**Hand-over note: wind walker kit**

I visited a consumer brand that sells science and craft kits and has them made under contract. They want a wind-powered walking strandbeest kit: a small two-legged walker with linkage legs that crosses a table when a fan or a breath of air blows on it. It should show children how wind becomes walking. They expect to sell 50,000 kits a year.

What they asked for:

- It runs on wind alone, with no battery or motor. A breeze of 3 m/s, as from a desk fan, must be enough.
- It walks towards the fan, at 100 mm a minute or more. It takes no more than one step a second, so that a child can follow the legs by eye.
- It really steps. Each foot should come about 2 mm clear of a smooth table, and the walker must not fall over.
- Standing still, it fits a shelf space 150 mm wide, 150 mm deep and 170 mm high.
- It weighs no more than 100 g.
- Children will grab a foot or any other moving part while it walks in the wind. Nothing may break.
- The customer builds it at a table without glue. A small screwdriver and pliers are acceptable.
- Parts come in their final colours. Nobody paints anything.
- It is used indoors and dry, and may be left walking before a fan for an hour at a time.

It stands free and nothing mounts to it, so there are no outside interfaces to match. The workings should stay in view, because they are what the customer pays for.

The designer's answer:

## What 3 m/s of air gives

Within the size limits I take a wind wheel of about 125 mm. Its torque is dynamic pressure × area × radius × a torque coefficient, which I assume to be 0.12: 5.4 Pa × 0.0121 m² × 0.062 m × 0.12 = 0.5 mN·m. I expect 300 to 600 rpm.

Lifting the body from foot to foot, with friction, needs about 8 mN·m at the crank for a light walker, and some 10 at 100 g. This is an estimate to be tested.

The reduction is then bounded from both sides:

- **Torque:** 10 / (0.5 × 0.75 efficiency) asks for at least 27:1.
- **Pace:** one step a second at 600 rpm asks for at least 20:1. At 300 rpm, 100 mm a minute with 20 mm a crank turn allows at most 60:1.

I choose 39.5:1, which gives 0.5 × 39.5 × 0.75 = 15 mN·m at the crank.

## Main choices

| Choice | Taken | Alternative | Why it loses |
|---|---|---|---|
| Wheel | 125 mm, five blades | 100 mm | Torque falls with the cube of diameter, to half: 7.6 mN·m at the crank with the same gears |
| Right-angle drive | crown gear, then two spur stages | single worm, 40:1 | About 35% efficient at a 5° lead and friction of 0.15: 7 mN·m |
| Leg | two planes 20 mm apart | one plane | 0.2 mm of play in a 1.3 mm web lets an eye tilt 9°; hip and knee play across 20 mm gives 1° |
| Balance | body leans over the standing foot | upright body | The centre of mass stays 2.2 mm outside either sole, so lifting a foot tips it back |

## Stepping and leaning

Each leg is a Jansen linkage: a 27.5 mm thigh, an upper triangle, a rear link and a shin triangle. A 3 mm crank throw moves it through an upper and a lower rod. The two sides are half a turn apart. At the change of feet the ankles are 9.8 mm apart, so a foot advances 20 mm in a step and the body 10 mm.

The lean has its own drive. A third rod on a 5 mm throw turns a lever at the knee. The lever works a strut that rolls the foot about its ankle, 20 mm inboard. The crank alone gives 5 × 14.5/23 = 3.2 mm at the strut, or 9° of roll. The shin's swing under the lever adds to that, and I estimate 14.5° of lean.

With the centre of mass near hip height, it moves (66 − 9) × sin 14.5° = 14 mm sideways. That puts it 12 mm inside the standing sole's edge. The other ankle rises 20 × sin 14.5° = 5 mm. Play takes some of this, and I estimate 3.4 mm of clearance at best.

Play also cants the soles, so the struts are set 0.7 mm short. This tilts the unloaded soles by 2°, and the walker's weight lays them flat.

A 7 mm steel ball rolls 57 mm in a clear tube towards the standing foot. At 1.4 g it shifts the centre of mass by only 0.5 mm, so it helps little and mostly shows the lean.

## Drive train and crank

The stages are 30/9, 33/9 and 42/13. Modules are 0.5 for the first two and 0.6 for the last. The force at the crank gear is 15 N·mm / 12.6 mm = 1.2 N, which stresses its teeth by about 2 MPa over a 3.8 mm face. Steel shafts of 2 mm, stepped to 1.5 mm at the ends that carry gears, run in plain moulded bores. At these loads rolling bearings would add mass and cost for little gain.

The crankshaft is one moulding with 4 mm journals and 3.2 mm pins. Rods clip on from the side. With a rod square to its throw, the stalled wheel pulls 15/3 = 5 N. The clips are sized to let go at about 10 N. Clipping on puts 35 MPa in their jaws, near the 40 MPa or so at which ABS yields, so whether they survive repeated release has to be tested.

## Frames

Five A-shaped frames stand at 20 mm pitch on three M2 tie rods. Their spacer tubes set the pitch, and the rear tubes carry the hips. The middle frame includes half of the gearbox, which keeps the first mesh independent of the stack. This frame and the gearbox cover are clear, because coloured ones would hide the first gear stage.

## Materials and processes at 50,000 a year

| Pieces | Material | Process | What it asks of the shape |
|---|---|---|---|
| Frames, gearbox cover, links, rods, feet, hub, caps | ABS | injection moulding in colour; middle frame and gearbox cover clear, from polished moulds | 0.6° draft on deep faces; hip bores follow the taper of their tubes; strut sleeves are tapped M1.6 afterwards |
| Gears, crankshaft | acetal | injection moulding | crankshaft parted through every journal and pin |
| Blades | PP film, 0.5 mm | die-cut, curled on a warm form | flat where the pegs pass |
| Blade retainers | PP | injection moulding | same at both ends, so they fit either way up |
| Shafts, idler pin, ankle pins | stainless steel | cut wire, knurled; shaft ends turned down; wind shaft and idler pin also headed | steps and collars as shoulders |
| Tie rods | stainless steel | cut and threaded wire | plain rounds |
| Struts | stainless steel | headed, threaded and bent wire | one bend |
| Ball tube | PC | sawn from extruded tube | constant section |
| Slotted shim, a tool | stainless steel | stamped from 1.5 mm sheet and deburred | 10 mm wide, with a round-ended 2.1 mm slot; the hub's 100 N bears on 1.8 mm², and 56 MPa is too much for ABS |

Screws, shoulder screws, M2 nuts and the ball are bought. There are no cables or hoses.

Acetal runs well against ABS and steel. ABS suits the legs because pressed spacers hold them together. Each pivot is 0.3 mm longer than the web that turns on it, so pressing a joint home cannot clamp it.

## Building and trimming it

1. Grease the two gearbox shafts and their gears, close the gearbox round them, and push the tie rods through the middle frame.
2. Add the inner thighs, triangles and frames, then clip in the crankshaft. Its collars hold three frames together.
3. Build the left leg outward and close it with its end frame and caps. Build the right leg against those caps.
4. Fit the ball tube and the last caps, then the open gears and grease, then the feet.
5. Pull the wind shaft forward and slip the slotted shim from the kit between the gearbox's nose and the shaft's collar. Press on the wind wheel with one arm along the shim, then draw the shim out. It takes this force, which would overload the thrust ring in the gearbox. The shaft's play lets the gap run from 1.1 to 1.7 mm, so a 1.5 mm shim keeps the shaft 0.4 mm off the ring.

To trim a sole, take out the strut screw and give the sleeve half a turn. That is 0.175 mm over 20 mm, or 0.5°. A rod that has come off clips back on.

## Check against the brief

| Target | Verdict |
|---|---|
| Wind alone, 3 m/s | To be tested; 15 mN·m against about 10 |
| Towards the fan | Direction met by blade pitch and gear train; grip to be tested, about 0.06 N of drag against 0.2 N |
| 100 mm a minute, one step a second at most | To be tested; about 150 mm a minute at 300 rpm, 0.5 step a second at 600 rpm |
| 2 mm foot clearance, no falling | To be tested; about 3.4 mm at best |
| 150 × 150 × 170 mm | Met: 128 × 123 × 152 mm |
| 100 g | Met: about 75 g, 85 g at the top of the budget |
| Grabbing breaks nothing | Missed for rods in push, which have no release: turning the wheel by hand against a held foot can break parts. To be tested for the rest; clips release in pull |
| No glue, hand tools | No glue: met. Pressing by hand: to be tested; the hub needs about 100 N and the slotted shim, which comes in the kit |
| Final colours | Met |
| Workings in view | To be tested for the first gear stage, which is shut in the gearbox; met for the rest. The middle frame and gearbox cover are clear ABS, which costs more and needs polished moulds. From straight beside, the webs of the other frames still hide where pinion and crown gear meet. From above they do not: they stand 20 mm to either side, the mesh lies within 5 mm of the middle, and only clear walls and a clear bar are over it. How sharply it shows through them has to be checked |
| An hour's running | To be tested |

The model does not yet have the slipping clutch. It leaves out the slotted shim, which is a tool and no part of the walker.

These weak spots are still open:

- **Push loads:** near dead centre, or if someone turns the wheel by hand against a held foot, a rod in push has no release. Before release, a slipping clutch must replace the key between crank gear and crankshaft and cap the torque at 10 N × 3 mm = 30 mN·m, twice what the wind gives. The clutch's form and the push that remains near dead centre have to be worked out and tested.
- **Ankle neck:** a held foot can put 10 × 23/14.5 = 16 N on the ankle, 15.7 mm ahead of the neck that joins it to the shin. That is 250 N·mm, or 26 MPa on a neck 2.3 by 5 mm, without the notch at its corners or the higher force of a rod in push. The shin's toe block must reach lower round the ankle to widen the neck, and the sum be redone with both.
- **Leg wear:** the leg pivots run ABS on ABS without grease. The feet are only 4.4 mm apart, so worn pivots will let their rounded rims brush, as the loosest new ones just do. The soles' inner edges must be cut back, by an amount that allows for the wear measured over an hour's walking.
- **Shared weight:** both feet carry weight at the start and end of each step, so the soles scuff a little there. How much of the 15 mN·m this takes has to be measured; if too little is left, the lean must be retimed at the lever throws.

design.py (build123d, millimetres) builds the pieces and their assembly, and ends with product, the parts list, where each made piece names the folder of its shop programs. Its other words: bodies: what moves as one, the first standing still; joins: how the copies of a body hold; joints: a tree, each at 0 in the pose drawn; stops: copies that meet at the end of a range; loops: pins that close a linkage; couples: gears, screws, belts and cables; order: each copy with the way it comes from, and how far; show: about six seconds of the product at work; yearly: how many are made in a year; spec: the ratings, loads, sizes and flows of such a product; balances: it walks, flies, swims or balances. Part 1 of 2:

FILE: design.py
"""Wind-driven two-legged walker: a Jansen biped kit with a five-blade wind wheel."""

from math import acos, atan2, cos, degrees, hypot, pi, radians, sin, tan

from build123d import *


# x runs across the walker with the gears at -x, and the wind wheel faces -y.
# Flat pieces are drawn in side view: their X points to the rear, Y up, and Z along x.

DRAFT = 0.6
EDGE = 0.4  # rounding of eyes and bosses
RUN = 0.2  # play of a moulded pivot
CLOSE_RUN = 0.15  # play of the hips and of the steel in ankles and struts, where it costs lean
LEAD, SHORT_LEAD = 0.3, 0.2  # lead-in chamfers; the short one in thin eyes and beside narrow shoulders
GRIP = 0.05  # interference of a plain seat
LIGHT_GRIP = 0.02  # under the knurl of a steel pin in ABS
RIB, CRUSH = 0.5, 0.07  # width and interference of the ribs that crush in a pressed joint
GAP = 0.15  # end play between neighbours
FLOAT = 0.25  # end play at each thrust face of a shaft

# Frames and tie rods
FRAME_PITCH = 20
TIE_SPREAD = 50
TIE_RISE = 48
TIE_D, TIE_LENGTH, TIE_THREAD = 2, 115, 8  # M2
FRAME_EYE_D, FRAME_WEB = 11, 2
FRAME_BAR = (3.2, 4.4)
FRAME_TUBE_D = 4.6
FRAME_BOSS = 2.4  # thrust faces, from the frame's middle
WEB_LOW, WEB_HIGH, WEB_BLEND = 16, 28, 1.8
POST_WIDTH = 9.6
FORK_SLIT = (13, 1.2)  # length and width
MIDDLE_FORK_SLIT = (6, 3.2)  # short and wide under the gearbox
FORK_BARB = 0.35
CAP_D, CAP_LENGTH, CAP_FLANGE_D, CAP_FLANGE = 6.2, 6, 7.8, 1.6
CAP_FLUTES, FLUTE_D, FLUTE_DEPTH = 12, 1.2, 0.3
NUT_FLATS, NUT_HEIGHT = 4, 1.6  # ISO 4032 M2
NUT_SEAT = 2

# Gear train: 30/9 x 33/9 x 42/13 = 39.5 turns of the wind wheel to one of the crank; shafts and teeth are greased
SHAFT_D = 2
SEAT_D, SEAT_GRIP = 1.5, 0.015  # stepped, knurled shaft ends: the knurl drives, and a pinion's wall bears 22 MPa
SEAT_LEAD = 0.1
CRANK_RISE, CROSS_RISE = 5.5, 24.5
FINE, COARSE = 0.5, 0.6  # modules
PINION_TEETH, IDLER_TEETH, IDLER_PINION_TEETH, GEAR_TEETH = 9, 33, 13, 42
CROWN_TEETH = 30
PRESSURE_ANGLE, SHIFT, BACKLASH = 20, 0.3, 0.12
PINION_LENGTH = 5.4
CROWN_INNER, CROWN_OUTER, CROWN_D, CROWN_DISC = 7.3, 8.7, 17.8, 1.2
CROWN_TIP, CROWN_ROOT = 2, 3.05  # from the pinion's axis
IDLER_WHEEL, IDLER_HUB, IDLER_LENGTH = 1.8, 1.1, 7.8
IDLER_PIN_LENGTH = 17
IDLER_SEAT = 3.9  # the pin is pressed to the floor of a blind hole
IDLER_COLLAR_D, IDLER_COLLAR, IDLER_RECESS = 3, 0.8, 1  # the pin's collar keeps the idler on
GEAR_FACE_X, GEAR_WIDTH, GEAR_WEB, GEAR_RIM_D, GEAR_HUB_D = -49.8, 3.8, 1.8, 21, 7
GEAR_WINDOW_AT, GEAR_WINDOW_R, GEAR_DISH = 13.5, 8, 0.4
CROSS_SHAFT_FROM, CROSS_SHAFT_TO = -48.3, 6.7
WIND_SHAFT_FROM = 5.2  # forward of the cross shaft
WIND_COLLAR_D, WIND_COLLAR = 2.8, 0.5  # sunk in the hub's back: it takes the hub's press, which the thrust ring would not bear

# Gearbox
BOX_NOSE = 43
BOX_OUTLINE = [(15.5, 14.4), (15.5, 20), (3, 31.5), (-16, 31.2), (-BOX_NOSE, 27.4), (-BOX_NOSE, 17.8), (-18, 15.2), (-2, 14.4)]
BOX_HALF = 4.4
BOX_WALL = 1.3
BOX_DRUM_D, BOX_DRUM_HALF = 21.4, 5.8
BOX_SCREWS = [(12.3, 17.5), (-15.5, 28), (-39.6, 21.2)]
BOX_DOWELS = [(-13, 18.2), (-29, 27.4)]
SCREW_D, SCREW_LENGTH, SCREW_HEAD_D, SCREW_HEAD = 2, 6, 3.8, 1.7
BOX_CLAMP = 1.8  # of the cover under a screw's head, which leaves two diameters of thread
PILOT_D, PILOT = 1.55, 7.5  # for a 2 mm thread-forming screw

# Crankshaft
THROW, LEVER_THROW = 3, 5  # for the step, and for the lean
JOURNAL_D, CRANK_PIN_D = 4, 3.2
CHEEK_RIM, CHEEK = 0.9, 2  # a cheek stands so far beyond its journal
COLLAR_D, COLLAR = 6, 1.4
CRANK_END = 43
KEY_D, KEY_ARM, KEY_LENGTH = 3.9, 1.4, 6  # the cross that carries the crank gear's torque

# Legs: two planes each, one in the middle of each bay
THIGH = 27.5  # thigh and rear link
SPAN, SPAN_ANGLE = 25, 5  # hip to rear corner, and knee to rear knee
HORN, HORN_ANGLE = 29, 92  # hip to the top of the upper triangle
KNEE_HEIGHT = 38.5
TOE = Vector(1.5, -24.7)
LEVER = 23
LEVER_HOLE = Vector(-14.5, 1.2)
LINK = 2.6  # thickness of an eye
BIG_EYE_D, SMALL_EYE_D, HIP_SLEEVE_D = 10.4, 8.2, 7.6
# A rod's clip goes on with 35 MPa in its jaws and holds 10 N, twice the pull of the stalled wind wheel
CLIP_D, CLIP_THICK, CLIP_SLIT, CLIP_BARB = 7.8, 3.6, (8.5, 1.6), 0.4
CLIP_ROOT, CLIP_END, LEVER_CLIP_END = 10, 17, 24  # from the crank pin: a rod tapers between these
RECESS_D, EYE_WEB = 7.4, LINK / 2
BEND_BACK, BEND_OUT, BEND_R = 10, 5.5, 14  # the crook of the lower rod, from its knee end
SPACER_D = 4.5
# An eye runs on a pivot of a spacer or stud, behind its flange. The pivot's end is the shoulder of the press,
# so that the eye keeps its end play when shin or triangle is pressed home on the spigot
PIVOT_D, PIVOT = 5.4, EYE_WEB + 2 * GAP
SPIGOT_D, SPIGOT = 3.6, LINK + PIVOT
FLANGE_D, FLANGE = 7, 0.9
GATE_FLAT = 0.4  # on one flange of a spacer: it keeps the stub of the gate clear of the eye's recess
TOE_BLOCK, TOE_TUBE_D = 8, 4.4
STUD_SHANK, TOE_WEB = 4, 1.4
LEVER_PIN_D, LEVER_PIN_HEAD, CUP_DEPTH = 6.8, 2.4, 4

# Feet and struts, measured from below the knee of the inner plane
FOOT_ANKLE, ANKLE_D, ANKLE_BORE = 8.3, 4, 5.5
# The struts are set two turns short, which is the play between crank and foot. With every pin centred the soles
# are canted by this angle, outer edge up; the walker's weight takes up the play and lays them flat
CANT = 2
FOOT_IN = -7.8  # room between the feet for the legs' side play: with the loosest moulded pivots their rounded rims just brush
FOOT_OUT, FOOT_FRONT, FOOT_HEEL, HEEL_R = 22, -39.5, 12.5, 2
SOLE, RIM_HEIGHT, RIM_WIDTH, RIM_WALL = 1.2, 4.5, 3.4, 1.1
HEEL_KICK, HEEL_LENGTH = 1.5, 9  # the heel turns up, as the foot swings toe high
FOOT_WALL, FRONT_WALL_Y = 1.9, -21
PIN_D, PIN_LENGTH = 1.5, 7
WIRE_D, WIRE_BEND, WIRE_END, WIRE_THREAD = 1.6, 3.2, 20.5, 13  # M1.6: half a turn of the sleeve sets the sole by half a degree
WIRE_HEAD_D, WIRE_HEAD = 2.8, 0.8  # the hook is headed like a spoke
SLEEVE_WIDTH, SLEEVE_THICK, SLEEVE_LENGTH, SLEEVE_NECK_D = 5.2, 3, 23, 3.8
SLEEVE_SLOT = (5.5, 16.5)
STRUT_FOOT = 8  # height of the sleeve's eye
LUG_HALF, LUG_HEIGHT, FRONT_LUG, LUG_GUSSET = 2.2, 9.5, 4.2, 3
# The sleeve turns on a shoulder screw, which comes out from behind to trim the strut
SHOULDER_D, SHOULDER, SHOULDER_SEAT, SHOULDER_HEAD_D, SHOULDER_HEAD = 2, 6, 0.4, 3, 1.2
STRUT_SCREW_D, STRUT_SCREW_THREAD, STRUT_PILOT_D, STRUT_PILOT = 1.6, 3.5, 1.25, 4.2

# Balance tube
HANGER, HANGER_ANGLE, HANGER_PLATE, HANGER_EYE_D, HANGER_BOSS = 16.5, -46, 3.4, 11.4, 4
HANGER_SLIT = 1.2
HANGER_KEY, HANGER_KEY_FROM = 3, 4.1  # width and inner radius of the key that clocks it on the frame
TUBE_D, TUBE_WALL, TUBE_LENGTH = 9, 0.75, 76
STEM_D, STEM_ARM, STEM_LENGTH = 4.6, 1.5, 26
PLUG_LENGTH = 6  # inside the tube
STEM_SHOULDER_D = 5.8  # behind the hanger, so that the plug cannot leave the tube
BALL_D, BALL_X = 7, 24.5

# Wind wheel: X across a blade, Y along it, Z forward from the back of the hub
BLADES, WHEEL_ANGLE = 5, 15
HUB_Y = -44.2
HUB_BOSS_D, STAR_BACK, STAR_FRONT, STAR_R, HUB_NOSE = 4.8, 1.4, 4.8, 11, 6.2
BLADE_PITCH, BLADE_CONE, BLADE_SEAT = 25, 7, 3.2
BLADE_THICK = 0.5
CURL_FROM, CURL_R = 36, 85  # the outer half of a blade curves forward
BLADE_ROOT, BLADE_TIP = 13.5, 63
BLADE_CORNERS = [(-8.5, BLADE_ROOT), (11.5, BLADE_ROOT), (23, 57), (-15.5, 60)]
ARM_WIDTH, ARM_THICK = 4.2, 2.2
CROSSBAR = (-6.5, 10.5)
PEGS, PEG_D = (18.6, 25.8, 33), 2
BLADE_HOLE_D = 2.6  # wider than its peg, which stands aslant to the film in the line of the mould
RETAINER_D, RETAINER = 3.8, 2.6


def polar(length, angle):
    return Vector(length * cos(radians(angle)), length * sin(radians(angle)))


def heading(a, b):
    return degrees(atan2(b.Y - a.Y, b.X - a.X))


def root(f, low, high):
    """Where f changes its sign between low and high."""
    for _ in range(50):
        middle = (low + high) / 2
        low, high = (middle, high) if f(middle) * f(low) > 0 else (low, middle)
    return low


# Side view, from the middle between the two lower tie rods
O = Vector(0, 0)
HIP, FRONT_TIE, TOP_TIE = Vector(TIE_SPREAD / 2, 0), Vector(-TIE_SPREAD / 2, 0), Vector(0, TIE_RISE)
TIES = (FRONT_TIE, HIP, TOP_TIE)
CRANK, CROSS = Vector(0, CRANK_RISE), Vector(0, CROSS_RISE)
FINE_CENTRES = FINE * (PINION_TEETH + IDLER_TEETH) / 2
COARSE_CENTRES = COARSE * (IDLER_PINION_TEETH + GEAR_TEETH) / 2
IDLER = CRANK + polar(COARSE_CENTRES, root(lambda a: (CRANK + polar(COARSE_CENTRES, a) - CROSS).length - FINE_CENTRES, 0, 90))
CORNER, TOP = polar(SPAN, SPAN_ANGLE), polar(HORN, HORN_ANGLE)
TUBE_AT = HIP + polar(HANGER, HANGER_ANGLE)

CRANK_ANGLE = heading(CRANK, HIP + TOP) - 90
MAIN_THROW = polar(THROW, CRANK_ANGLE)
SWING = root(lambda a: (HIP + polar(THIGH, a - 90) - CRANK - MAIN_THROW).length - (HIP + polar(THIGH, -a - 90) - CRANK + MAIN_THROW).length, 0, 30)
KNEES = (HIP + polar(THIGH, SWING - 90), HIP + polar(THIGH, -SWING - 90))
LEVER_ENDS = [knee - Vector(LEVER, 0) for knee in KNEES]
LEVER_ANGLE = root(lambda a: (LEVER_ENDS[0] - CRANK - polar(LEVER_THROW, a)).length - (LEVER_ENDS[1] - CRANK + polar(LEVER_THROW, a)).length, 120, 240)
MAIN_PINS = (CRANK + MAIN_THROW, CRANK - MAIN_THROW)
LEVER_PINS = (CRANK + polar(LEVER_THROW, LEVER_ANGLE), CRANK - polar(LEVER_THROW, LEVER_ANGLE))
UPPER_ROD = (HIP + TOP - MAIN_PINS[0]).length
LOWER_ROD = (KNEES[0] - MAIN_PINS[0]).length
LEVER_ROD = (LEVER_ENDS[0] - LEVER_PINS[0]).length
CROOK = Vector(LOWER_ROD - BEND_BACK, -BEND_OUT)
HIP_HEIGHT = KNEE_HEIGHT - KNEES[0].Y
ANKLE_HEIGHT = FOOT_ANKLE * cos(radians(CANT)) - FOOT_IN * sin(radians(CANT))
STRUT_EYE = Vector(FRAME_PITCH, STRUT_FOOT - ANKLE_HEIGHT).rotate(Axis.Z, -CANT) + Vector(0, FOOT_ANKLE)  # across and up, in the foot

# Across the walker: the planes of the legs, and the layers beside each plane
INNER, OUTER = (-FRAME_PITCH / 2, FRAME_PITCH / 2), (-1.5 * FRAME_PITCH, 1.5 * FRAME_PITCH)
LINK_X = -LINK / 2 - GAP  # middle of thigh and rear link
TRIANGLE_X = LINK_X - GAP - LINK / 2
ROD_X = LINK + GAP  # lower rod and lever
HIP_END = FRAME_PITCH / 2 - FRAME_BOSS - GAP
STACK_END = 2.5 * FRAME_PITCH
IDLER_COLLAR_AT = IDLER_SEAT + GAP + IDLER_LENGTH - IDLER_RECESS + FLOAT
CROWN_BACK = BOX_WALL - BOX_DRUM_HALF + 0.1
WIND_COLLAR_AT = -HUB_Y - WIND_SHAFT_FROM
WIND_SHAFT_LENGTH = WIND_COLLAR_AT + STAR_FRONT  # to the floor of the hub's bore
SPACER_LENGTH = FRAME_PITCH - LINK + 2 * SPIGOT
TOE_TUBE_LENGTH = FRAME_PITCH - TOE_WEB
HEEL_WALL_Y, SOLE_END = FOOT_HEEL - FOOT_WALL / 2, FOOT_HEEL + 0.3
ANKLE_ENDS = (FRONT_WALL_Y + FOOT_WALL / 2 + GAP, HEEL_WALL_Y - FOOT_WALL / 2 - GAP)
WIRE_DROP = KNEE_HEIGHT + LEVER_HOLE.Y - WIRE_END
LEVER_PLATE = LINK - EDGE
HOOK = ROD_X + LEVER_PLATE / 2 + GAP + WIRE_HEAD
LUG_FACES = [LEVER_HOLE.X + way * (SLEEVE_THICK / 2 + 2 * GAP) for way in (-1, 1)]
SHOULDER_Y = LUG_FACES[0] - SHOULDER_SEAT
BALL_END = TUBE_LENGTH / 2 - PLUG_LENGTH - BALL_D / 2
BLADE_NORMAL = Vector(tan(radians(BLADE_PITCH)), -tan(radians(BLADE_CONE)), 1).normalized()
BLADE_PLANE = Plane((0, 0, BLADE_SEAT), x_dir=(1, 0, -tan(radians(BLADE_PITCH))), z_dir=BLADE_NORMAL)
# A retainer is square at both ends and presses the film with the rounded edge on its uphill side.
RETAINER_RISE = (BLADE_THICK + EDGE + (RETAINER_D / 2 - EDGE) * hypot(BLADE_NORMAL.X, BLADE_NORMAL.Y)) / BLADE_NORMAL.Z - EDGE

# Steel pins, as rounds: diameter, and the height at which it ends
WIND_SHAFT = [(SEAT_D, GAP + PINION_LENGTH), (SHAFT_D, WIND_COLLAR_AT), (WIND_COLLAR_D, WIND_COLLAR_AT + WIND_COLLAR), (SHAFT_D, WIND_SHAFT_LENGTH)]
CROSS_SHAFT = [(SEAT_D, PINION_LENGTH), (SHAFT_D, CROWN_BACK - CROSS_SHAFT_FROM), (SEAT_D, CROSS_SHAFT_TO - CROSS_SHAFT_FROM)]
IDLER_PIN = [(SHAFT_D, IDLER_COLLAR_AT), (IDLER_COLLAR_D, IDLER_COLLAR_AT + IDLER_COLLAR), (SHAFT_D, IDLER_PIN_LENGTH)]
ANKLE_PIN = [(PIN_D, PIN_LENGTH)]


# Features that many pieces share


def post(at, d, z0, z1, draft=0.0, mode=Mode.ADD):
    """A round boss or hole of diameter d at z0 that narrows by the draft on its way to z1."""
    plane = Plane((at.X, at.Y, z0), x_dir=(1, 0, 0), z_dir=(0, 0, z1 - z0))
    height = abs(z1 - z0)
    with Locations(plane):
        if draft:
            Cone(d / 2, d / 2 - height * tan(radians(draft)), height, align=(Align.CENTER, Align.CENTER, Align.MIN), mode=mode)
        else:
            Cylinder(d / 2, height, align=(Align.CENTER, Align.CENTER, Align.MIN), mode=mode)


def bore(at, d, z0, z1, drafted=False):
    """A hole of diameter d at z0; a drafted one widens toward z1."""
    post(at, d, z0, z1, -DRAFT * drafted, Mode.SUBTRACT)


def mouth(at, d, z, way, size=LEAD):
    """The lead-in of a hole whose mouth is at z, and which runs in along way (1 or -1)."""
    post(at, d + 2 * size, z, z + way * size, 45, Mode.SUBTRACT)


def peg(at, d, z0, z1, draft=0.0):
    """A round boss with a lead-in at its end z1."""
    edge = z1 - LEAD if z1 > z0 else z1 + LEAD
    post(at, d, z0, edge, draft)
    post(at, d - 2 * abs(edge - z0) * tan(radians(draft)), edge, z1, 45)


def side_hole(at, way, d, depth, lead=LEAD):
    """A hole with a lead-in, which runs from the point at along way."""
    with Locations(Plane(at, z_dir=way)):
        Cylinder(d / 2, depth, align=(Align.CENTER, Align.CENTER, Align.MIN), mode=Mode.SUBTRACT)
        Cone(d / 2 + lead, d / 2, lead, align=(Align.CENTER, Align.CENTER, Align.MIN), mode=Mode.SUBTRACT)


def ribbed_bore(at, d, z0, z1):
    """The pressed seat of a round of diameter d: a moulded knurl, whose ribs crush as it goes in."""
    with BuildSketch() as seat:
        with Locations(at):
            Circle((d + 2 * GRIP) / 2)
            with PolarLocations(d / 2, 2 * round(d)):
                Rectangle(RIB, RIB, mode=Mode.SUBTRACT)
            Circle((d - CRUSH) / 2)
    slab(seat.sketch, z0, z1, mode=Mode.SUBTRACT)
    for z, way in ((z0, 1), (z1, -1)):
        mouth(at, d - CRUSH, z, way)


def pivot_bore(at, z, way):
    """The bore of an eye whose web runs from z along way, and before it the recess for the flange."""
    bore(at, RECESS_D, z, z - way * LINK)
    bore(at, PIVOT_D + RUN, z, z + way * EYE_WEB)
    mouth(at, PIVOT_D + RUN, z, way, SHORT_LEAD)


def eye(at, d, z0, z1, both=True, draft=0.0):
    """A disc whose edge is rounded at z1, or on both faces."""
    with BuildPart() as disc:
        post(at, d, z0, z1, draft)
        fillet([e for e in disc.edges().filter_by(GeomType.CIRCLE) if both or abs(e.center().Z - z1) < 1e-6], EDGE)
    add(disc.part)


def bar(a, b, wide, thick):
    """A bar of oval section from a to b."""
    with BuildSketch(Plane(a, x_dir=(b - a).cross(Vector(0, 0, 1)), z_dir=b - a)) as section:
        Circle(wide / 2) if wide == thick else Ellipse(wide / 2, thick / 2)
    extrude(section.sketch, (b - a).length)


def slab(sketch, z0, z1, draft=0.0, mode=Mode.ADD):
    """A sketch in the XY plane, extruded from z0 to z1."""
    for face in sketch.faces():
        face = face if face.normal_at().Z * (z1 - z0) > 0 else -face
        extrude(face.moved(Pos(0, 0, z0)), abs(z1 - z0), taper=draft, mode=mode)


def shank(d, x0, x1, y=0.0, z=0.0, lead=0.0, mode=Mode.ADD):
    """A round along X, chamfered at both ends by lead."""
    with BuildPart() as rod:
        with Locations(((x0 + x1) / 2, y, z)):
            Cylinder(d / 2, abs(x1 - x0), rotation=(0, 90, 0))
        if lead:
            chamfer(rod.edges().filter_by(GeomType.CIRCLE), lead)
    add(rod.part, mode=mode)


def cross_section(d, arm):
    with BuildSketch() as cross:
        Rectangle(d, arm)
        Rectangle(arm, d)
        Circle(d / 2, mode=Mode.INTERSECT)
    return cross.sketch


def cross_lead(plane, d, arm, length, grow, mode=Mode.ADD):
    """The lead-in of a cross or of its socket: from plane on, it grows by grow all round."""
    ends = [plane * cross_section(d, arm).face(), plane.offset(length) * cross_section(d + 2 * grow, arm + 2 * grow).face()]
    loft(ends, ruled=True, mode=mode)


def jaw_gap(at, d, angle, reach, barb, slit):
    """The gap of a fork that snaps over a round of diameter d: seat, throat, lead-in, and a slit that lets the jaws spring."""
    throat = d / 2 - barb
    with BuildSketch() as gap:
        with Locations(Pos(at) * Rot(0, 0, angle)):
            Circle((d + RUN) / 2)
            Polygon((0, -throat), (0.5 * d, -throat), (reach + 1, -d / 2 - 0.6), (reach + 1, d / 2 + 0.6), (0.5 * d, throat), (0, throat), align=None)
            with Locations((-slit[0] / 2, 0)):
                SlotCenterToCenter(*slit)
    return gap.sketch


def involute(angle):
    return tan(angle) - angle


def tooth_angle(module, teeth, shift, r):
    """Half the angle that a tooth takes up at radius r."""
    pressure = radians(PRESSURE_ANGLE)
    pitch_r = module * teeth / 2
    thickness = module * (pi / 2 + 2 * shift * tan(pressure)) - BACKLASH / 2
    return thickness / (2 * pitch_r) + involute(pressure) - involute(acos(min(1, pitch_r * cos(pressure) / r)))


def gear_outline(module, teeth, shift):
    """An involute spur gear with a tooth on +X."""
    pitch_r = module * teeth / 2
    root_r, tip_r = pitch_r + module * (shift - 1.25), pitch_r + module * (shift + (0.9 if shift > 0 else 1))
    start_r = max(pitch_r * cos(radians(PRESSURE_ANGLE)), root_r)
    flank = [(r, degrees(tooth_angle(module, teeth, shift, r))) for r in (start_r, 0.6 * start_r + 0.4 * tip_r, tip_r)]
    foot, step, edges = flank[0][1], 360 / teeth, []
    for k in range(teeth):
        a = k * step
        for side in (-1, 1):
            edges.append(Edge.make_three_point_arc(*(polar(r, a + side * half) for r, half in flank)))
            if start_r > root_r:
                edges.append(Edge.make_line(polar(root_r, a + side * foot), polar(start_r, a + side * foot)))
        edges.append(Edge.make_line(polar(tip_r, a - flank[2][1]), polar(tip_r, a + flank[2][1])))
        edges.append(Edge.make_line(polar(root_r, a + foot), polar(root_r, a + step - foot)))
    return Face(Wire(edges))


# Frames


def tube_d(from_end):
    """Diameter of a frame's drafted spacer tube."""
    return FRAME_TUBE_D - 2 * (FRAME_PITCH / 2 - from_end) * tan(radians(DRAFT))


def a_frame(web):
    """Bars, eyes, spacer tubes, web and crank fork of a frame."""
    for corner in (FRONT_TIE, HIP):
        bar(corner, TOP_TIE, *FRAME_BAR)
    for corner in TIES:
        eye(corner, FRAME_EYE_D, -FRAME_WEB / 2, FRAME_WEB / 2)
    slope = TIE_SPREAD / 2 / TIE_RISE
    low, high = slope * (TIE_RISE - WEB_LOW), slope * (TIE_RISE - WEB_HIGH) - 0.45 * FRAME_BAR[0]
    fork_end = CRANK_RISE - JOURNAL_D
    with BuildSketch() as window:
        Polygon((-high, WEB_HIGH), (high, WEB_HIGH), (0, WEB_HIGH + high / slope), align=None)
        fillet(window.vertices(), WEB_BLEND)
    with BuildSketch() as plate:
        with Locations((0, fork_end)):
            Rectangle(POST_WIDTH, WEB_LOW + 1 - fork_end, align=(Align.CENTER, Align.MIN))
        fillet(plate.vertices().group_by(Axis.Y)[0], 1.5)
        if web:
            Polygon((-low, WEB_LOW), (low, WEB_LOW), (0, TIE_RISE), align=None)
            fillet([v for v in plate.vertices() if abs(v.Y - WEB_LOW) < 1e-6 and abs(v.X) < POST_WIDTH], 2.5)
            add(window.sketch, mode=Mode.SUBTRACT)
        add(jaw_gap(CRANK, JOURNAL_D, -90, JOURNAL_D, FORK_BARB, FORK_SLIT if web else MIDDLE_FORK_SLIT), mode=Mode.SUBTRACT)
    slab(plate.sketch, -FRAME_WEB / 2, FRAME_WEB / 2)
    for way in (-1, 1):
        post(HIP, HIP_SLEEVE_D, 0, way * FRAME_BOSS, DRAFT)
        peg(HIP, FRAME_TUBE_D, 0, way * FRAME_PITCH / 2, DRAFT)
        for corner in (FRONT_TIE, TOP_TIE):
            post(corner, FRAME_TUBE_D, 0, way * FRAME_PITCH / 2, DRAFT)
    # The three tie rods are the dowels on which the frames are stacked.
    for way in (-1, 1):
        for corner in TIES:
            bore(corner, TIE_D + CLOSE_RUN, 0, way * FRAME_PITCH / 2, drafted=True)
            mouth(corner, TIE_D + CLOSE_RUN, way * FRAME_PITCH / 2, -way, LEAD + 0.1)


def hanger_key(play=0.0):
    """The section of a hanger's key, or with play of its notch in the frame's hip eye."""
    with BuildSketch() as key:
        with Locations((HANGER_KEY_FROM - play, 0)):
            Rectangle(FRAME_EYE_D / 2 - HANGER_KEY_FROM + 2 * play, HANGER_KEY + play, align=(Align.MIN, Align.CENTER))
    return key.sketch


def make_frame():
    with BuildPart() as frame:
        a_frame(web=True)
        for at, d, end in ((CROSS, SHAFT_D + RUN, FRAME_BOSS), (IDLER, SHAFT_D - LIGHT_GRIP, IDLER_SEAT - FRAME_BOSS)):
            eye(at, 5, -FRAME_BOSS, FRAME_BOSS)
            bore(at, d, -FRAME_BOSS, end)
            mouth(at, d, -FRAME_BOSS, 1)
        mouth(CROSS, SHAFT_D + RUN, FRAME_BOSS, -1)
        slab(Pos(HIP) * Rot(0, 0, HANGER_ANGLE) * hanger_key(RUN), -FRAME_WEB, FRAME_WEB, mode=Mode.SUBTRACT)
    return frame.part


def box_outline(grow=0.0):
    with BuildSketch() as outline:
        Polygon(*BOX_OUTLINE, align=None)
        fillet(outline.vertices(), 2.5)
        if grow:
            offset(amount=grow)
    return outline.sketch


def gearbox_room(way, drum):
    """The hollow of one half of the gearbox, with ribs, bosses and the wind shaft's bearings left standing"""
    floor = way * (BOX_HALF - BOX_WALL)
    with BuildPart() as room:
        slab(box_outline(-BOX_WALL), 0, floor, DRAFT)
        post(CROSS, BOX_DRUM_D - 2 * BOX_WALL, 0, way * (drum - BOX_WALL), DRAFT)
        with BuildSketch() as ribs:
            with Locations((-WIND_SHAFT_FROM - PINION_LENGTH - GAP - 2 * FLOAT, CROSS_RISE)):
                Rectangle(2, BOX_DRUM_D, align=(Align.MAX, Align.CENTER))
            with Locations((-BOX_NOSE, CROSS_RISE)):
                Rectangle(8, BOX_DRUM_D)
        slab(ribs.sketch, 0, floor, mode=Mode.SUBTRACT)
        for at in BOX_SCREWS:
            bore(Vector(at), 6, 0, floor, drafted=True)
        for at in BOX_DOWELS:
            bore(Vector(at), 4, 0, floor, drafted=True)
        shank(SHAFT_D + RUN, -BOX_NOSE, -WIND_SHAFT_FROM - PINION_LENGTH, CROSS_RISE)
    return room.part


def gearbox_half(way, drum, shaft):
    """One half of the gearbox, open toward z = 0; the drum holds the crown gear."""
    slab(box_outline(), 0, way * BOX_HALF, DRAFT)
    post(CROSS, BOX_DRUM_D, 0, way * drum, DRAFT)
    add(gearbox_room(way, drum), mode=Mode.SUBTRACT)
    bore(CROSS, shaft + RUN, 0, way * drum)
    mouth(CROSS, shaft + RUN, way * (drum - BOX_WALL), way, SHORT_LEAD)


def make_middle_frame():
    with BuildPart() as frame:
        a_frame(web=False)
        slab(box_outline(GAP), 0, -BOX_HALF, mode=Mode.SUBTRACT)
        bore(CROSS, BOX_DRUM_D + 2 * GAP, 0, -BOX_HALF)
        gearbox_half(1, BOX_HALF, SEAT_D)
        # The ring takes the wind's thrust from the end of the wind shaft
        post(CROSS, 2 * (WIND_SHAFT_FROM - 0.1), BOX_HALF - BOX_WALL, -1.5, DRAFT)
        bore(CROSS, 7.4, BOX_HALF - BOX_WALL, -1.5, drafted=True)
        for at in BOX_SCREWS:
            bore(Vector(at), PILOT_D, 0, BOX_HALF, drafted=True)
        for at in BOX_DOWELS:
            bore(Vector(at), 1.7, 0, 2.4)
            mouth(Vector(at), 1.7, 0, 1)
    return frame.part


def make_gearbox_cover():
    with BuildPart() as cover:
        gearbox_half(-1, BOX_DRUM_HALF, SHAFT_D)
        for at in BOX_SCREWS:
            bore(Vector(at), SCREW_D + RUN, 0, -BOX_HALF)
            bore(Vector(at), SCREW_HEAD_D + 0.3, -BOX_CLAMP, -BOX_HALF)
        for at in BOX_DOWELS:
            post(Vector(at), 1.6, 0, 1.8, 3)
    return cover.part


def make_tie_rod():
    with BuildPart() as rod:
        shank(TIE_D, -TIE_LENGTH / 2, TIE_LENGTH / 2, lead=LEAD)
    return rod.part


def make_end_cap():
    with BuildPart() as cap:
        eye(O, CAP_FLANGE_D, CAP_LENGTH - CAP_FLANGE, CAP_LENGTH, both=False)
        post(O, CAP_D, CAP_LENGTH - CAP_FLANGE, 0, 1)
        with PolarLocations((CAP_FLANGE_D + FLUTE_D) / 2 - FLUTE_DEPTH, CAP_FLUTES, start_angle=180 / CAP_FLUTES):
            Cylinder(FLUTE_D / 2, CAP_LENGTH, align=(Align.CENTER, Align.CENTER, Align.MIN), mode=Mode.SUBTRACT)
        bore(O, TIE_D + RUN, 0, CAP_LENGTH)
        mouth(O, TIE_D + RUN, 0, 1)
        mouth(O, NUT_FLATS, CAP_LENGTH, -1, LEAD + 0.1)
        with BuildSketch(Plane.XY.offset(CAP_LENGTH)):
            RegularPolygon((NUT_FLATS - GRIP) / 2, 6, major_radius=False)  # seat of an ISO 4032 M2 nut
        extrude(amount=-NUT_SEAT, mode=Mode.SUBTRACT)
    return cap.part


# Drive


def pin_profile(rounds):
    """Half the section of a stepped pin, as radius and height, with a lead-in at both ends."""
    starts = [0] + [end for _, end in rounds]
    steps = [(d / 2, z) for (d, end), start in zip(rounds, starts) for z in (start, end)]
    (first, _), (last, top) = steps[0], steps[-1]
    return [(0, 0), (first - LEAD, 0), (first, LEAD), *steps[1:-1], (last, top - LEAD), (last - LEAD, top), (0, top)]


def steel_pin(rounds):
    """Wire along Z; it is knurled where it is pressed in"""
    with BuildPart() as pin:
        with BuildSketch(Plane.XZ):
            Polygon(*pin_profile(rounds), align=None)
        revolve(axis=Axis.Z)
    return pin.part


def make_wind_shaft():
    return steel_pin(WIND_SHAFT)


def make_cross_shaft():
    return steel_pin(CROSS_SHAFT)


def make_idler_pin():
    return steel_pin(IDLER_PIN)


def make_pinion():
    with BuildPart() as pinion:
        slab(gear_outline(FINE, PINION_TEETH, SHIFT), 0, PINION_LENGTH)
        bore(O, SEAT_D - SEAT_GRIP, 0, PINION_LENGTH)
        mouth(O, SEAT_D - SEAT_GRIP, 0, 1, SEAT_LEAD)
    return pinion.part


def crown_tooth_section(r):
    """A crown tooth at radius r is the rack that the pinion would roll on at that speed."""
    rolling = r * PINION_TEETH / CROWN_TEETH
    slope = tan(acos(FINE * PINION_TEETH / 2 * cos(radians(PRESSURE_ANGLE)) / rolling))
    half = rolling * (pi / PINION_TEETH - tooth_angle(FINE, PINION_TEETH, SHIFT, rolling)) - BACKLASH / 2
    tip, foot = (half + (depth - rolling) * slope for depth in (CROWN_TIP, CROWN_ROOT))
    foot = min(foot, pi * r / CROWN_TEETH - 0.12)
    return Face(Wire.make_polygon([(r, -foot, -CROWN_ROOT), (r, foot, -CROWN_ROOT), (r, tip, -CROWN_TIP), (r, -tip, -CROWN_TIP)]))


def make_crown_gear():
    back = -CROWN_ROOT - CROWN_DISC
    with BuildPart() as tooth:
        loft([crown_tooth_section(CROWN_INNER), crown_tooth_section(CROWN_OUTER)], ruled=True)
    with BuildPart() as crown:
        post(O, CROWN_D, back, -CROWN_ROOT)
        with PolarLocations(0, CROWN_TEETH, start_angle=180 / CROWN_TEETH):
            add(tooth.part)
        post(O, 4.8, -CROWN_ROOT, BOX_HALF - BOX_WALL - FLOAT, DRAFT)
        post(O, 4.8, back, CROWN_BACK)
        bore(O, SEAT_D - SEAT_GRIP, CROWN_BACK, BOX_HALF)
        mouth(O, SEAT_D - SEAT_GRIP, CROWN_BACK, 1, SEAT_LEAD)
    return crown.part


def make_idler():
    with BuildPart() as idler:
        post(O, 5, 0, IDLER_HUB)
        slab(gear_outline(FINE, IDLER_TEETH, -SHIFT), IDLER_HUB, IDLER_HUB + IDLER_WHEEL)
        slab(gear_outline(COARSE, IDLER_PINION_TEETH, SHIFT), IDLER_HUB + IDLER_WHEEL, IDLER_LENGTH)
        bore(O, SHAFT_D + RUN, 0, IDLER_LENGTH)
        bore(O, IDLER_COLLAR_D + 2 * RUN, IDLER_LENGTH - IDLER_RECESS, IDLER_LENGTH)
        mouth(O, SHAFT_D + RUN, IDLER_LENGTH - IDLER_RECESS, -1, SHORT_LEAD)
    return idler.part


def make_crank_gear():
    with BuildPart() as gear:
        slab(gear_outline(COARSE, GEAR_TEETH, -SHIFT), 0, GEAR_WIDTH)
        bore(O, GEAR_RIM_D, 0, GEAR_DISH)
        bore(O, GEAR_RIM_D, GEAR_WEB, GEAR_WIDTH)
        with BuildSketch() as windows:
            with PolarLocations(GEAR_WINDOW_AT, 4, start_angle=45):
                Circle(GEAR_WINDOW_R)
            Circle(GEAR_RIM_D / 2 - 0.05, mode=Mode.INTERSECT)
            fillet(windows.vertices(), 1)
        slab(windows.sketch, 0, GEAR_WEB, mode=Mode.SUBTRACT)
        post(O, GEAR_HUB_D, GEAR_WEB, KEY_LENGTH, DRAFT)
        slab(cross_section(KEY_D - CRUSH, KEY_ARM - GRIP), 0, KEY_LENGTH, mode=Mode.SUBTRACT)
        cross_lead(Plane.XY.offset(KEY_LENGTH - LEAD), KEY_D - CRUSH, KEY_ARM - GRIP, LEAD, SHORT_LEAD, Mode.SUBTRACT)
    return gear.part


def crank_throws():
    """From, to and the place of each crank pin, with the crankshaft along X and the gear side's main pin on +Y."""
    lever = polar(LEVER_THROW, LEVER_ANGLE - CRANK_ANGLE)
    one, two = CLIP_THICK / 2 + RUN, CLIP_THICK + GAP + RUN
    return sorted([(x - one, x + one, lever * way) for x, way in zip(OUTER, (1, -1))]
                  + [(x + LINK / 2 - two, x + LINK / 2 + two, Vector(THROW * way, 0)) for x, way in zip(INNER, (1, -1))], key=lambda t: t[0])


def cheek(x, pin, left, right):
    """A crank cheek from x on; its faces are drafted away from the heights left and right of the rounds that meet them."""
    d = pin.length + JOURNAL_D + 2 * CHEEK_RIM
    lean = d * tan(radians(DRAFT))
    with BuildPart() as disc:
        shank(d, x, x + CHEEK, pin.X / 2, pin.Y / 2, lead=LEAD)
        with BuildSketch(Plane.XZ):
            Polygon((x, left), (x + lean, left - d), (x + CHEEK - lean, right - d),
                    (x + CHEEK, right), (x + CHEEK - lean, right + d), (x + lean, left + d), align=None)
        extrude(amount=d, both=True, mode=Mode.INTERSECT)
    add(disc.part)


def make_crankshaft():
    with BuildPart() as crank:
        start = GEAR_FACE_X + KEY_LENGTH
        key = Plane.YZ.offset(GEAR_FACE_X + GEAR_DISH + 2 * LEAD)
        extrude(key * cross_section(KEY_D, KEY_ARM), start - key.origin.X)
        cross_lead(key, KEY_D, KEY_ARM, -2 * LEAD, -LEAD)
        for x0, x1, pin in crank_throws():
            shank(JOURNAL_D, start, x0 - CHEEK / 2)
            cheek(x0 - CHEEK, pin, 0, pin.Y)
            shank(CRANK_PIN_D, x0 - CHEEK / 2, x1 + CHEEK / 2, pin.X, pin.Y)
            cheek(x1, pin, pin.Y, 0)
            start = x1 + CHEEK / 2
        shank(JOURNAL_D, start, CRANK_END, lead=LEAD)
        for way in (-1, 1):
            x = way * (FRAME_PITCH + FRAME_WEB / 2 + FLOAT)
            shank(COLLAR_D, x, x + way * COLLAR, lead=0.3)
    return crank.part


# Wind wheel


def blade_height(x, y):
    """Height of a blade's back above the back of the hub."""
    return BLADE_SEAT - x * tan(radians(BLADE_PITCH)) + y * tan(radians(BLADE_CONE))


def make_hub():
    with BuildPart() as arm:
        with BuildSketch() as tee:
            with Locations((0, STAR_R - 1)):
                Rectangle(ARM_WIDTH, PEGS[-1] - STAR_R + 1, align=(Align.CENTER, Align.MIN))
            with Locations((sum(CROSSBAR) / 2, PEGS[-1] - 0.5)):
                SlotOverall(CROSSBAR[1] - CROSSBAR[0], ARM_WIDTH)
        extrude(amount=20, both=True)
        split(bisect_by=BLADE_PLANE, keep=Keep.BOTTOM)
        split(bisect_by=BLADE_PLANE.offset(-ARM_THICK), keep=Keep.TOP)
        for y in PEGS[::2]:
            peg(Vector(0, y), PEG_D, blade_height(0, y) - 1, blade_height(0, y) + 1.6)
        # The middle peg is drafted up to the retainer's seat, which is straight.
        middle, seat = Vector(0, PEGS[1]), blade_height(0, PEGS[1]) + RETAINER_RISE + LEAD
        post(middle, PEG_D, seat, blade_height(0, PEGS[1]) - 1, -DRAFT)
        peg(middle, PEG_D, seat, seat + RETAINER)
    with BuildPart() as rib:
        with BuildSketch(Plane.YZ):
            Polygon((0, STAR_FRONT - 1), (STAR_R, STAR_FRONT - 1), (STAR_R, STAR_FRONT + 0.3), (0, HUB_NOSE - 0.3), align=None)
        extrude(amount=0.7, both=True)
    with BuildPart() as hub:
        with BuildSketch(Plane.XY.offset(STAR_BACK)) as star:
            with PolarLocations(0, BLADES):
                Polygon((-3.4, 0), (3.4, 0), (2.3, STAR_R), (-2.3, STAR_R), align=None)
            fillet([v for v in star.vertices() if hypot(v.X, v.Y) < STAR_R / 1.5], 2)
        extrude(amount=STAR_FRONT - STAR_BACK)
        with PolarLocations(0, BLADES):
            add(arm.part)
            add(rib.part)
        post(O, HUB_BOSS_D, STAR_BACK, 0)
        eye(O, HUB_BOSS_D - 0.6, STAR_FRONT, HUB_NOSE, both=False)
        bore(O, SHAFT_D - LIGHT_GRIP, 0, STAR_FRONT)
        bore(O, WIND_COLLAR_D + RUN, 0, WIND_COLLAR + GAP)
        mouth(O, SHAFT_D - LIGHT_GRIP, WIND_COLLAR + GAP, 1, SHORT_LEAD)
    return hub.part


def blade_holes():
    """Where the pegs pass the middle of the film, in the flat."""
    lift = BLADE_THICK / 2 / BLADE_NORMAL.Z
    return [Vector(*tuple(BLADE_PLANE.to_local_coords(Vector(0, y, blade_height(0, y) + lift)))[:2]) for y in PEGS]


def blade_outline():
    """A blade as seen square to its flat inner half."""
    with BuildSketch() as film:
        with BuildLine():
            Polyline(BLADE_CORNERS[3], *BLADE_CORNERS[:3])
            RadiusArc(BLADE_CORNERS[2], BLADE_CORNERS[3], -BLADE_TIP)
        make_face()
        fillet(film.vertices(), 2)
        with Locations(*blade_holes()):
            Circle(BLADE_HOLE_D / 2, mode=Mode.SUBTRACT)
    return film.sketch


def make_blade():
    with BuildPart() as blade:
        with BuildSketch(Plane.YZ):
            with Locations((CURL_FROM, CURL_R + BLADE_THICK)):
                Circle(CURL_R + BLADE_THICK)
                Circle(CURL_R, mode=Mode.SUBTRACT)
            with Locations((CURL_FROM, 0)):
                Rectangle(CURL_FROM, CURL_FROM, align=Align.MIN, mode=Mode.INTERSECT)
            Rectangle(CURL_FROM, BLADE_THICK, align=Align.MIN)
        extrude(amount=BLADE_TIP, both=True)
        slab(blade_outline(), -1, CURL_FROM, mode=Mode.INTERSECT)
    return blade.part


def make_retainer():
    """Both ends are alike, so that it fits either way up and at any turn."""
    with BuildPart() as retainer:
        eye(O, RETAINER_D, 0, RETAINER)
        ribbed_bore(O, PEG_D, 0, RETAINER)
    return retainer.part


# Legs


def hip_bore(d, z0, z1):
    """A bore that follows the draft of the hip tube from z0, where that is d across, with a lead-in at both ends."""
    way = 1 if z1 > z0 else -1
    bore(O, d + CLOSE_RUN, z0, z1, drafted=True)
    mouth(O, d + CLOSE_RUN, z0, way)
    mouth(O, d + CLOSE_RUN, z1, -way, LEAD + 0.1)


def make_upper_triangle():
    end = -HIP_END - TRIANGLE_X
    with BuildPart() as triangle:
        for a, b in ((O, CORNER), (CORNER, TOP), (TOP, O)):
            bar(a, b, 3.3, LINK - 0.1)
        for at, d in ((O, BIG_EYE_D), (CORNER, SMALL_EYE_D), (TOP, SMALL_EYE_D)):
            eye(at, d, -LINK / 2, LINK / 2)
        post(O, HIP_SLEEVE_D, -LINK / 2, end, DRAFT)
        hip_bore(tube_d(GAP - LINK_X), LINK / 2, end)
        for at in (CORNER, TOP):
            ribbed_bore(at, SPIGOT_D, -LINK / 2, LINK / 2)
    return triangle.part


def lapped_bar(wide, thick, top_d, top):
    """The bar of a hanging link, cut back at each end to clear the triangle beside its eye."""
    knee = Vector(THIGH, 0)
    bar(O, knee, wide, thick)
    bore(O, top_d + 0.8, 0, -LINK)
    bore(knee, BIG_EYE_D + 0.8, 0, LINK)
    eye(O, top_d, 0, top, both=False)
    return knee


def make_thigh():
    end = HIP_END - LINK_X
    with BuildPart() as thigh:
        knee = lapped_bar(3.8, 3.6, BIG_EYE_D, LINK)
        post(O, HIP_SLEEVE_D, LINK, end, DRAFT)
        # It bears on one frame's tube only, and is relieved over the end of the next
        bore(O, tube_d(0) + CLOSE_RUN + 2 * LEAD, 0, -LINK_X)
        hip_bore(tube_d(0), -LINK_X, end)
        eye(knee, BIG_EYE_D, 0, -LINK, both=False)
        pivot_bore(knee, -EYE_WEB, 1)
    return thigh.part


def make_rear_link():
    with BuildPart() as link:
        knee = lapped_bar(2.8, 3, SMALL_EYE_D, EYE_WEB)
        pivot_bore(O, EYE_WEB, -1)
        eye(knee, BIG_EYE_D, 0, -CUP_DEPTH, both=False, draft=DRAFT)
        bore(knee, RECESS_D + 0.4, -EYE_WEB, -CUP_DEPTH)
        pivot_bore(knee, -EYE_WEB, 1)
    return link.part


def lower_triangle():
    """Shin, rear stay and top bar, with the knee eyes and the toe block."""
    half = TOE_BLOCK / 2
    bar(O, Vector(0, TOE.Y), 4, 4)
    for way in (-1, 1):
        bore(O, BIG_EYE_D + 0.8, way * LINK / 2, way * half)
    bar(O, CORNER, 4.6, LINK - 0.1)
    bar(CORNER, TOE + Vector(1, 0), 2.9, LINK - 0.1)
    for at in (O, CORNER):
        eye(at, BIG_EYE_D, -LINK / 2, LINK / 2)
        ribbed_bore(at, SPIGOT_D, -LINK / 2, LINK / 2)
    with BuildSketch() as block:
        with Locations(TOE):
            Polygon((-half - 0.6, -half + 0.4), (half, -half + 0.4), (half, half - 1), (0, half + 0.6), (-half - 0.6, half - 1.4), align=None)
        fillet([v for v in block.vertices() if v.Y > TOE.Y], 3.2)
        fillet(block.vertices().group_by(Axis.Y)[0], 1.8)
    for way in (-1, 1):
        with BuildPart() as boss:
            slab(block.sketch, 0, way * half, DRAFT)
            fillet([e for e in boss.edges() if abs(e.center().Z - way * half) < 1e-6], EDGE)
        add(boss.part)
    for way in (-1, 1):
        bore(TOE, TOE_TUBE_D - GRIP, way * TOE_WEB / 2, way * half)
        mouth(TOE, TOE_TUBE_D - GRIP, way * half, -way)
    bore(TOE, SCREW_D + RUN, -half, half)


def make_outer_shin():
    with BuildPart() as shin:
        lower_triangle()
    return shin.part


def make_inner_shin():
    y = ANKLE_HEIGHT - KNEE_HEIGHT
    with BuildPart() as shin:
        lower_triangle()
        shank(ANKLE_D, *ANKLE_ENDS, y, lead=0.3)
        for x, way in zip(ANKLE_ENDS, (1, -1)):
            side_hole((x, y, 0), (way, 0, 0), PIN_D + CLOSE_RUN, ANKLE_BORE)  # ankle pins
    return shin.part


def crank_clip(side, end, angle=0.0):
    """The end of a rod that snaps over a crank pin, open toward -X. It is thicker than the rod, toward side (1, -1, or 0 for both)."""
    r, middle = CLIP_D / 2, side * (CLIP_THICK - LINK) / 2
    low, high = middle - CLIP_THICK / 2, middle + CLIP_THICK / 2
    with BuildPart() as clip:
        with BuildSketch() as jaws:
            Circle(r)
            Polygon((0, -r), (CLIP_ROOT, -r), (end, -1.3), (end, 1.3), (CLIP_ROOT, r), (0, r), align=None)
            fillet([v for v in jaws.vertices() if abs(v.X - CLIP_ROOT) < 1e-6], CLIP_D)
            add(jaw_gap(O, CRANK_PIN_D, 180, r, CLIP_BARB, CLIP_SLIT), mode=Mode.SUBTRACT)
        extrude(amount=CLIP_THICK, both=True)
        with BuildSketch(Plane.XZ):
            Polygon((-CLIP_D, low), (CLIP_ROOT, low), (end, -0.7), (end, 0.7), (CLIP_ROOT, high), (-CLIP_D, high), align=None)
        extrude(amount=CLIP_D, both=True, mode=Mode.INTERSECT)
    add(clip.part, rotation=(0, 0, angle))


def make_upper_rod():
    end = Vector(UPPER_ROD, 0)
    with BuildPart() as rod:
        bar(Vector(CLIP_ROOT, 0), end, 3.4, LINK - 0.1)
        crank_clip(-1, CLIP_END)
        eye(end, SMALL_EYE_D, 0, -EYE_WEB, both=False)
        pivot_bore(end, 0, -1)
    return rod.part


def make_lever_rod():
    end = Vector(LEVER_ROD, 0)
    with BuildPart() as rod:
        bar(Vector(CLIP_ROOT, 0), end, 3.8, LINK - 0.1)
        crank_clip(0, LEVER_CLIP_END)
        eye(end, SMALL_EYE_D, -LINK / 2, LINK / 2)
        bore(end, PIVOT_D + RUN, -LINK / 2, LINK / 2)
        for way in (-1, 1):
            mouth(end, PIVOT_D + RUN, way * LINK / 2, -way, SHORT_LEAD)
    return rod.part


def knee_eye(at):
    eye(at, BIG_EYE_D, -LINK / 2, LINK / 2)
    pivot_bore(at, 0, -1)


def make_lower_rod():
    knee = Vector(LOWER_ROD, 0)
    with BuildPart() as rod:
        with BuildLine() as path:
            FilletPolyline(CROOK.normalized() * CLIP_ROOT, CROOK, knee, radius=BEND_R)
        with BuildSketch(Plane(path.line @ 0, x_dir=(0, 0, 1), z_dir=path.line % 0)):
            Ellipse((LINK - 0.1) / 2, 1.7)
        sweep(path=path.line)
        crank_clip(1, CLIP_END, heading(O, CROOK))
        knee_eye(knee)
    return rod.part


def make_lever():
    end = Vector(-LEVER, 0)
    with BuildPart() as lever:
        with BuildSketch() as plate:
            Polygon((0, -4.2), (0, 4.8), (-LEVER, 3.9), (-LEVER, -3.4), align=None)
        slab(plate.sketch, -LEVER_PLATE / 2, LEVER_PLATE / 2)
        eye(end, SMALL_EYE_D, -LINK / 2, LINK / 2)
        knee_eye(O)
        ribbed_bore(end, SPIGOT_D, -LINK / 2, LINK / 2)
        # The strut's wire is threaded through like a spoke; its bend lies in the countersink.
        bore(LEVER_HOLE, WIRE_D + CLOSE_RUN, 0, LEVER_PLATE / 2)
        mouth(LEVER_HOLE, WIRE_D + CLOSE_RUN, -LEVER_PLATE / 2, 1, LEVER_PLATE / 2)
    return lever.part


def make_lever_pin():
    """Its pivot butts on the lever, and is longer than the eye of the lever rod."""
    shoulder = -LINK - 2 * GAP
    with BuildPart() as pin:
        eye(O, LEVER_PIN_D, 0, LEVER_PIN_HEAD, both=False)
        bore(O, LEVER_PIN_D - 2, LEVER_PIN_HEAD - 1.2, LEVER_PIN_HEAD)
        post(O, 2.4, 0, LEVER_PIN_HEAD)
        peg(O, PIVOT_D, 0, shoulder)
        peg(O, SPIGOT_D, shoulder, shoulder - LINK)
        bore(O, PILOT_D, 0, shoulder - LINK, drafted=True)
    return pin.part


def make_spacer():
    end = SPACER_LENGTH / 2
    shoulder = end - SPIGOT
    flange = shoulder - PIVOT
    half = [(flange - FLANGE, SPACER_D / 2), (flange - FLANGE, FLANGE_D / 2), (flange, FLANGE_D / 2), (flange, PIVOT_D / 2),
            (shoulder - LEAD, PIVOT_D / 2), (shoulder, PIVOT_D / 2 - LEAD), (shoulder, SPIGOT_D / 2),
            (end - LEAD, SPIGOT_D / 2), (end, SPIGOT_D / 2 - LEAD), (end, 0)]
    with BuildPart() as spacer:
        with BuildSketch():
            Polygon(*reversed(half), *[(-x, r) for x, r in half], align=None)
        revolve(axis=Axis.X)
        with Locations((flange - FLANGE / 2, FLANGE_D / 2, 0)):
            Box(2 * FLANGE, 2 * GATE_FLAT, FLANGE_D, mode=Mode.SUBTRACT)
        for way in (-1, 1):
            side_hole((way * end, 0, 0), (-way, 0, 0), PILOT_D, PILOT, SHORT_LEAD)
    return spacer.part


def make_toe_tube():
    end = TOE_TUBE_LENGTH / 2
    with BuildPart() as tube:
        shank(TOE_TUBE_D, -end, end, lead=0.3)
        for way in (-1, 1):
            side_hole((way * end, 0, 0), (-way, 0, 0), PILOT_D, PILOT, SHORT_LEAD)
    return tube.part


def pivot_cap():
    """A flange with a hollow pivot, which slips over the end of a spigot and butts on the shin or triangle."""
    eye(O, FLANGE_D, 0, FLANGE, both=False)
    peg(O, PIVOT_D, 0, -PIVOT)
    bore(O, SPIGOT_D + 2 * GRIP, 0, -PIVOT)

def make_stud():
    with BuildPart() as stud:
        pivot_cap()
        post(O, PILOT_D - GRIP, 0, 0.5 - STUD_SHANK)
        with BuildPart() as ribs:
            post(O, PILOT_D + CRUSH, 0, 0.5 - STUD_SHANK)
            post(O, PILOT_D + CRUSH, 0.5 - STUD_SHANK, -STUD_SHANK, 25)
            slab(cross_section(FLANGE_D, RIB), 0, -STUD_SHANK, mode=Mode.INTERSECT)
    return stud.part


def make_washer():
    with BuildPart() as washer:
        pivot_cap()
        bore(O, SCREW_D + RUN, 0, FLANGE)
    return washer.part


# Feet and struts


def foot_wall(y, outline, peak, thick=FOOT_WALL):
    """A wall across the foot, with a rounded peak and draft on both faces."""
    half, top = thick / 2, FOOT_ANKLE + 6
    lean = top * tan(radians(DRAFT))
    with BuildPart() as wall:
        with BuildSketch(Plane.XZ.offset(-y)) as face:
            Polygon(*outline, align=None)
            fillet([v for v in face.vertices() if v.Y > FOOT_ANKLE], peak)
        extrude(amount=thick, both=True)
        with BuildSketch(Plane.YZ):
            Polygon((y - half, 0), (y + half, 0), (y + half - lean, top), (y - half + lean, top), align=None)
        extrude(amount=2 * FOOT_OUT, both=True, mode=Mode.INTERSECT)
    add(wall.part)


def foot_holes():
    """Mouth, way along Y, diameter and depth of the holes for the ankle pins, and for the strut screw's shoulder and thread."""
    rear = LUG_FACES[1] + FOOT_WALL
    return [((0, FRONT_WALL_Y - FOOT_WALL / 2, FOOT_ANKLE), 1, PIN_D - LIGHT_GRIP, FOOT_WALL + 1),
            ((0, FOOT_HEEL, FOOT_ANKLE), -1, PIN_D - LIGHT_GRIP, FOOT_WALL + 1),
            ((STRUT_EYE.X, rear, STRUT_EYE.Y), -1, SHOULDER_D + CLOSE_RUN, rear - SHOULDER_Y),
            ((STRUT_EYE.X, rear, STRUT_EYE.Y), -1, STRUT_PILOT_D, rear - SHOULDER_Y + STRUT_PILOT)]


def make_left_foot():
    middle, width = (FOOT_IN + FOOT_OUT) / 2, FOOT_OUT - FOOT_IN
    tray_length = FRONT_WALL_Y - FOOT_FRONT
    peak = FOOT_ANKLE + 4.4
    with BuildPart() as foot:
        with BuildSketch():
            with Locations((middle, SOLE_END)):
                RectangleRounded(width - 0.4, SOLE_END - FRONT_WALL_Y + 5, HEEL_R, align=(Align.CENTER, Align.MAX))
        extrude(amount=SOLE + HEEL_KICK)
        with BuildSketch(Plane.YZ):
            tread = [(FOOT_FRONT, 0), (SOLE_END - HEEL_LENGTH, 0), (SOLE_END, HEEL_KICK)]
            Polygon(*tread, *[(y, z + SOLE) for y, z in reversed(tread)], align=None)
        extrude(amount=width, both=True, mode=Mode.INTERSECT)
        with BuildPart() as tray:
            with BuildSketch():
                with Locations((middle, FOOT_FRONT + tray_length / 2)):
                    RectangleRounded(width, tray_length, 2.4)
            extrude(amount=RIM_HEIGHT, taper=1)
            with BuildSketch(Plane.XY.offset(RIM_HEIGHT)):
                with Locations((middle, FOOT_FRONT + tray_length / 2 - 0.4)):
                    RectangleRounded(width - 2 * RIM_WIDTH, tray_length - 2 * RIM_WIDTH - 0.8, 1.6)
            extrude(amount=SOLE - RIM_HEIGHT, taper=3, mode=Mode.SUBTRACT)
            fillet(tray.faces().sort_by(Axis.Z)[-1].edges(), 1.1)
        # The rim is cored out from below
        with BuildSketch():
            with Locations((middle, FOOT_FRONT + tray_length / 2)):
                RectangleRounded(width - 2 * RIM_WALL, tray_length - 2 * RIM_WALL, 1.6)
                RectangleRounded(width - 2 * (RIM_WIDTH - RIM_WALL), tray_length - 2 * (RIM_WIDTH - RIM_WALL), 0.6, mode=Mode.SUBTRACT)
        extrude(amount=RIM_HEIGHT - 1.4, taper=1, mode=Mode.SUBTRACT)
        foot_wall(FRONT_WALL_Y, [(FOOT_IN + 1, 0.5), (FOOT_OUT - 1, 0.5), (FOOT_OUT - 1.2, RIM_HEIGHT - 0.6), (-2.4, peak), (FOOT_IN + 1.2, RIM_HEIGHT - 0.6)], 5)
        base, inner, outer = HEEL_KICK + 0.4, FOOT_IN + 1.6, FOOT_OUT - 1.6
        foot_wall(HEEL_WALL_Y, [(inner, base), (outer, base), (outer - 0.2, RIM_HEIGHT - 0.6), (-2.4, peak), (inner + 0.2, RIM_HEIGHT + 1)], 6)
        left, right = STRUT_EYE.X - LUG_HALF, STRUT_EYE.X + LUG_HALF
        for y, thick, gusset in ((LUG_FACES[0] - FRONT_LUG / 2, FRONT_LUG, 0.15), (LUG_FACES[1] + FOOT_WALL / 2, FOOT_WALL, LUG_GUSSET)):
            foot_wall(y, [(left - gusset, 0), (right + 0.15, 0), (right, LUG_HEIGHT), (left, LUG_HEIGHT)], 2, thick)
        # The front lug is cored out from below
        post(Vector(STRUT_EYE.X, LUG_FACES[0] - FRONT_LUG / 2), LUG_HALF, 0, STRUT_EYE.Y - LUG_HALF, 2, Mode.SUBTRACT)
        for at, way, d, depth in foot_holes():
            side_hole(at, (0, way, 0), d, depth)
    return foot.part


def make_right_foot():
    with BuildPart() as foot:
        add(mirror(make_left_foot(), Plane.YZ, mode=Mode.PRIVATE))
    return foot.part


def make_ankle_pin():
    return steel_pin(ANKLE_PIN)


def make_strut_wire():
    """From the root of its hook, which points along X, straight down."""
    with BuildPart() as wire:
        with BuildLine(Plane.XZ) as path:
            FilletPolyline((0, -WIRE_DROP), (0, 0), (HOOK, 0), radius=WIRE_BEND)
        with BuildSketch(Plane(path.line @ 0, z_dir=(0, 0, 1))):
            Circle(WIRE_D / 2)
        sweep(path=path.line)
        shank(WIRE_HEAD_D, HOOK - WIRE_HEAD, HOOK)
        chamfer([wire.edges().sort_by(Axis.Z)[0], wire.edges().sort_by(Axis.X)[-1]], LEAD)
    return wire.part


def make_strut_sleeve():
    low, high = SLEEVE_SLOT
    with BuildPart() as sleeve:
        with BuildSketch() as flat:
            with Locations((-SLEEVE_WIDTH / 2, 0)):
                Rectangle(high + 2 + SLEEVE_WIDTH / 2, SLEEVE_WIDTH, align=(Align.MIN, Align.CENTER))
            fillet(flat.vertices(), 2.2)
        extrude(amount=SLEEVE_THICK / 2, both=True)
        fillet(sleeve.edges().filter_by(Plane.XY), EDGE)
        shank(SLEEVE_NECK_D, high, SLEEVE_LENGTH, lead=0.3)
        with BuildSketch():
            with Locations(((low + high) / 2, 0)):
                RectangleRounded(high - low, WIRE_D + 0.4, 0.5)
            Circle((SHOULDER_D + CLOSE_RUN) / 2)
        extrude(amount=SLEEVE_NECK_D, both=True, mode=Mode.SUBTRACT)
        for way in (-1, 1):  # the eye is waisted, so that it rocks 4 degrees on the screw
            mouth(O, SHOULDER_D + CLOSE_RUN, way * SLEEVE_THICK / 2, -way, 2 * LEAD)
        with Locations((WIRE_END - STRUT_FOOT, 0, SLEEVE_THICK / 2)):  # the wire is screwed in as far as this notch
            Box(0.6, SLEEVE_WIDTH, 0.4, mode=Mode.SUBTRACT)
        shank(WIRE_D, high - 1, SLEEVE_LENGTH, mode=Mode.SUBTRACT)  # M1.6
    return sleeve.part
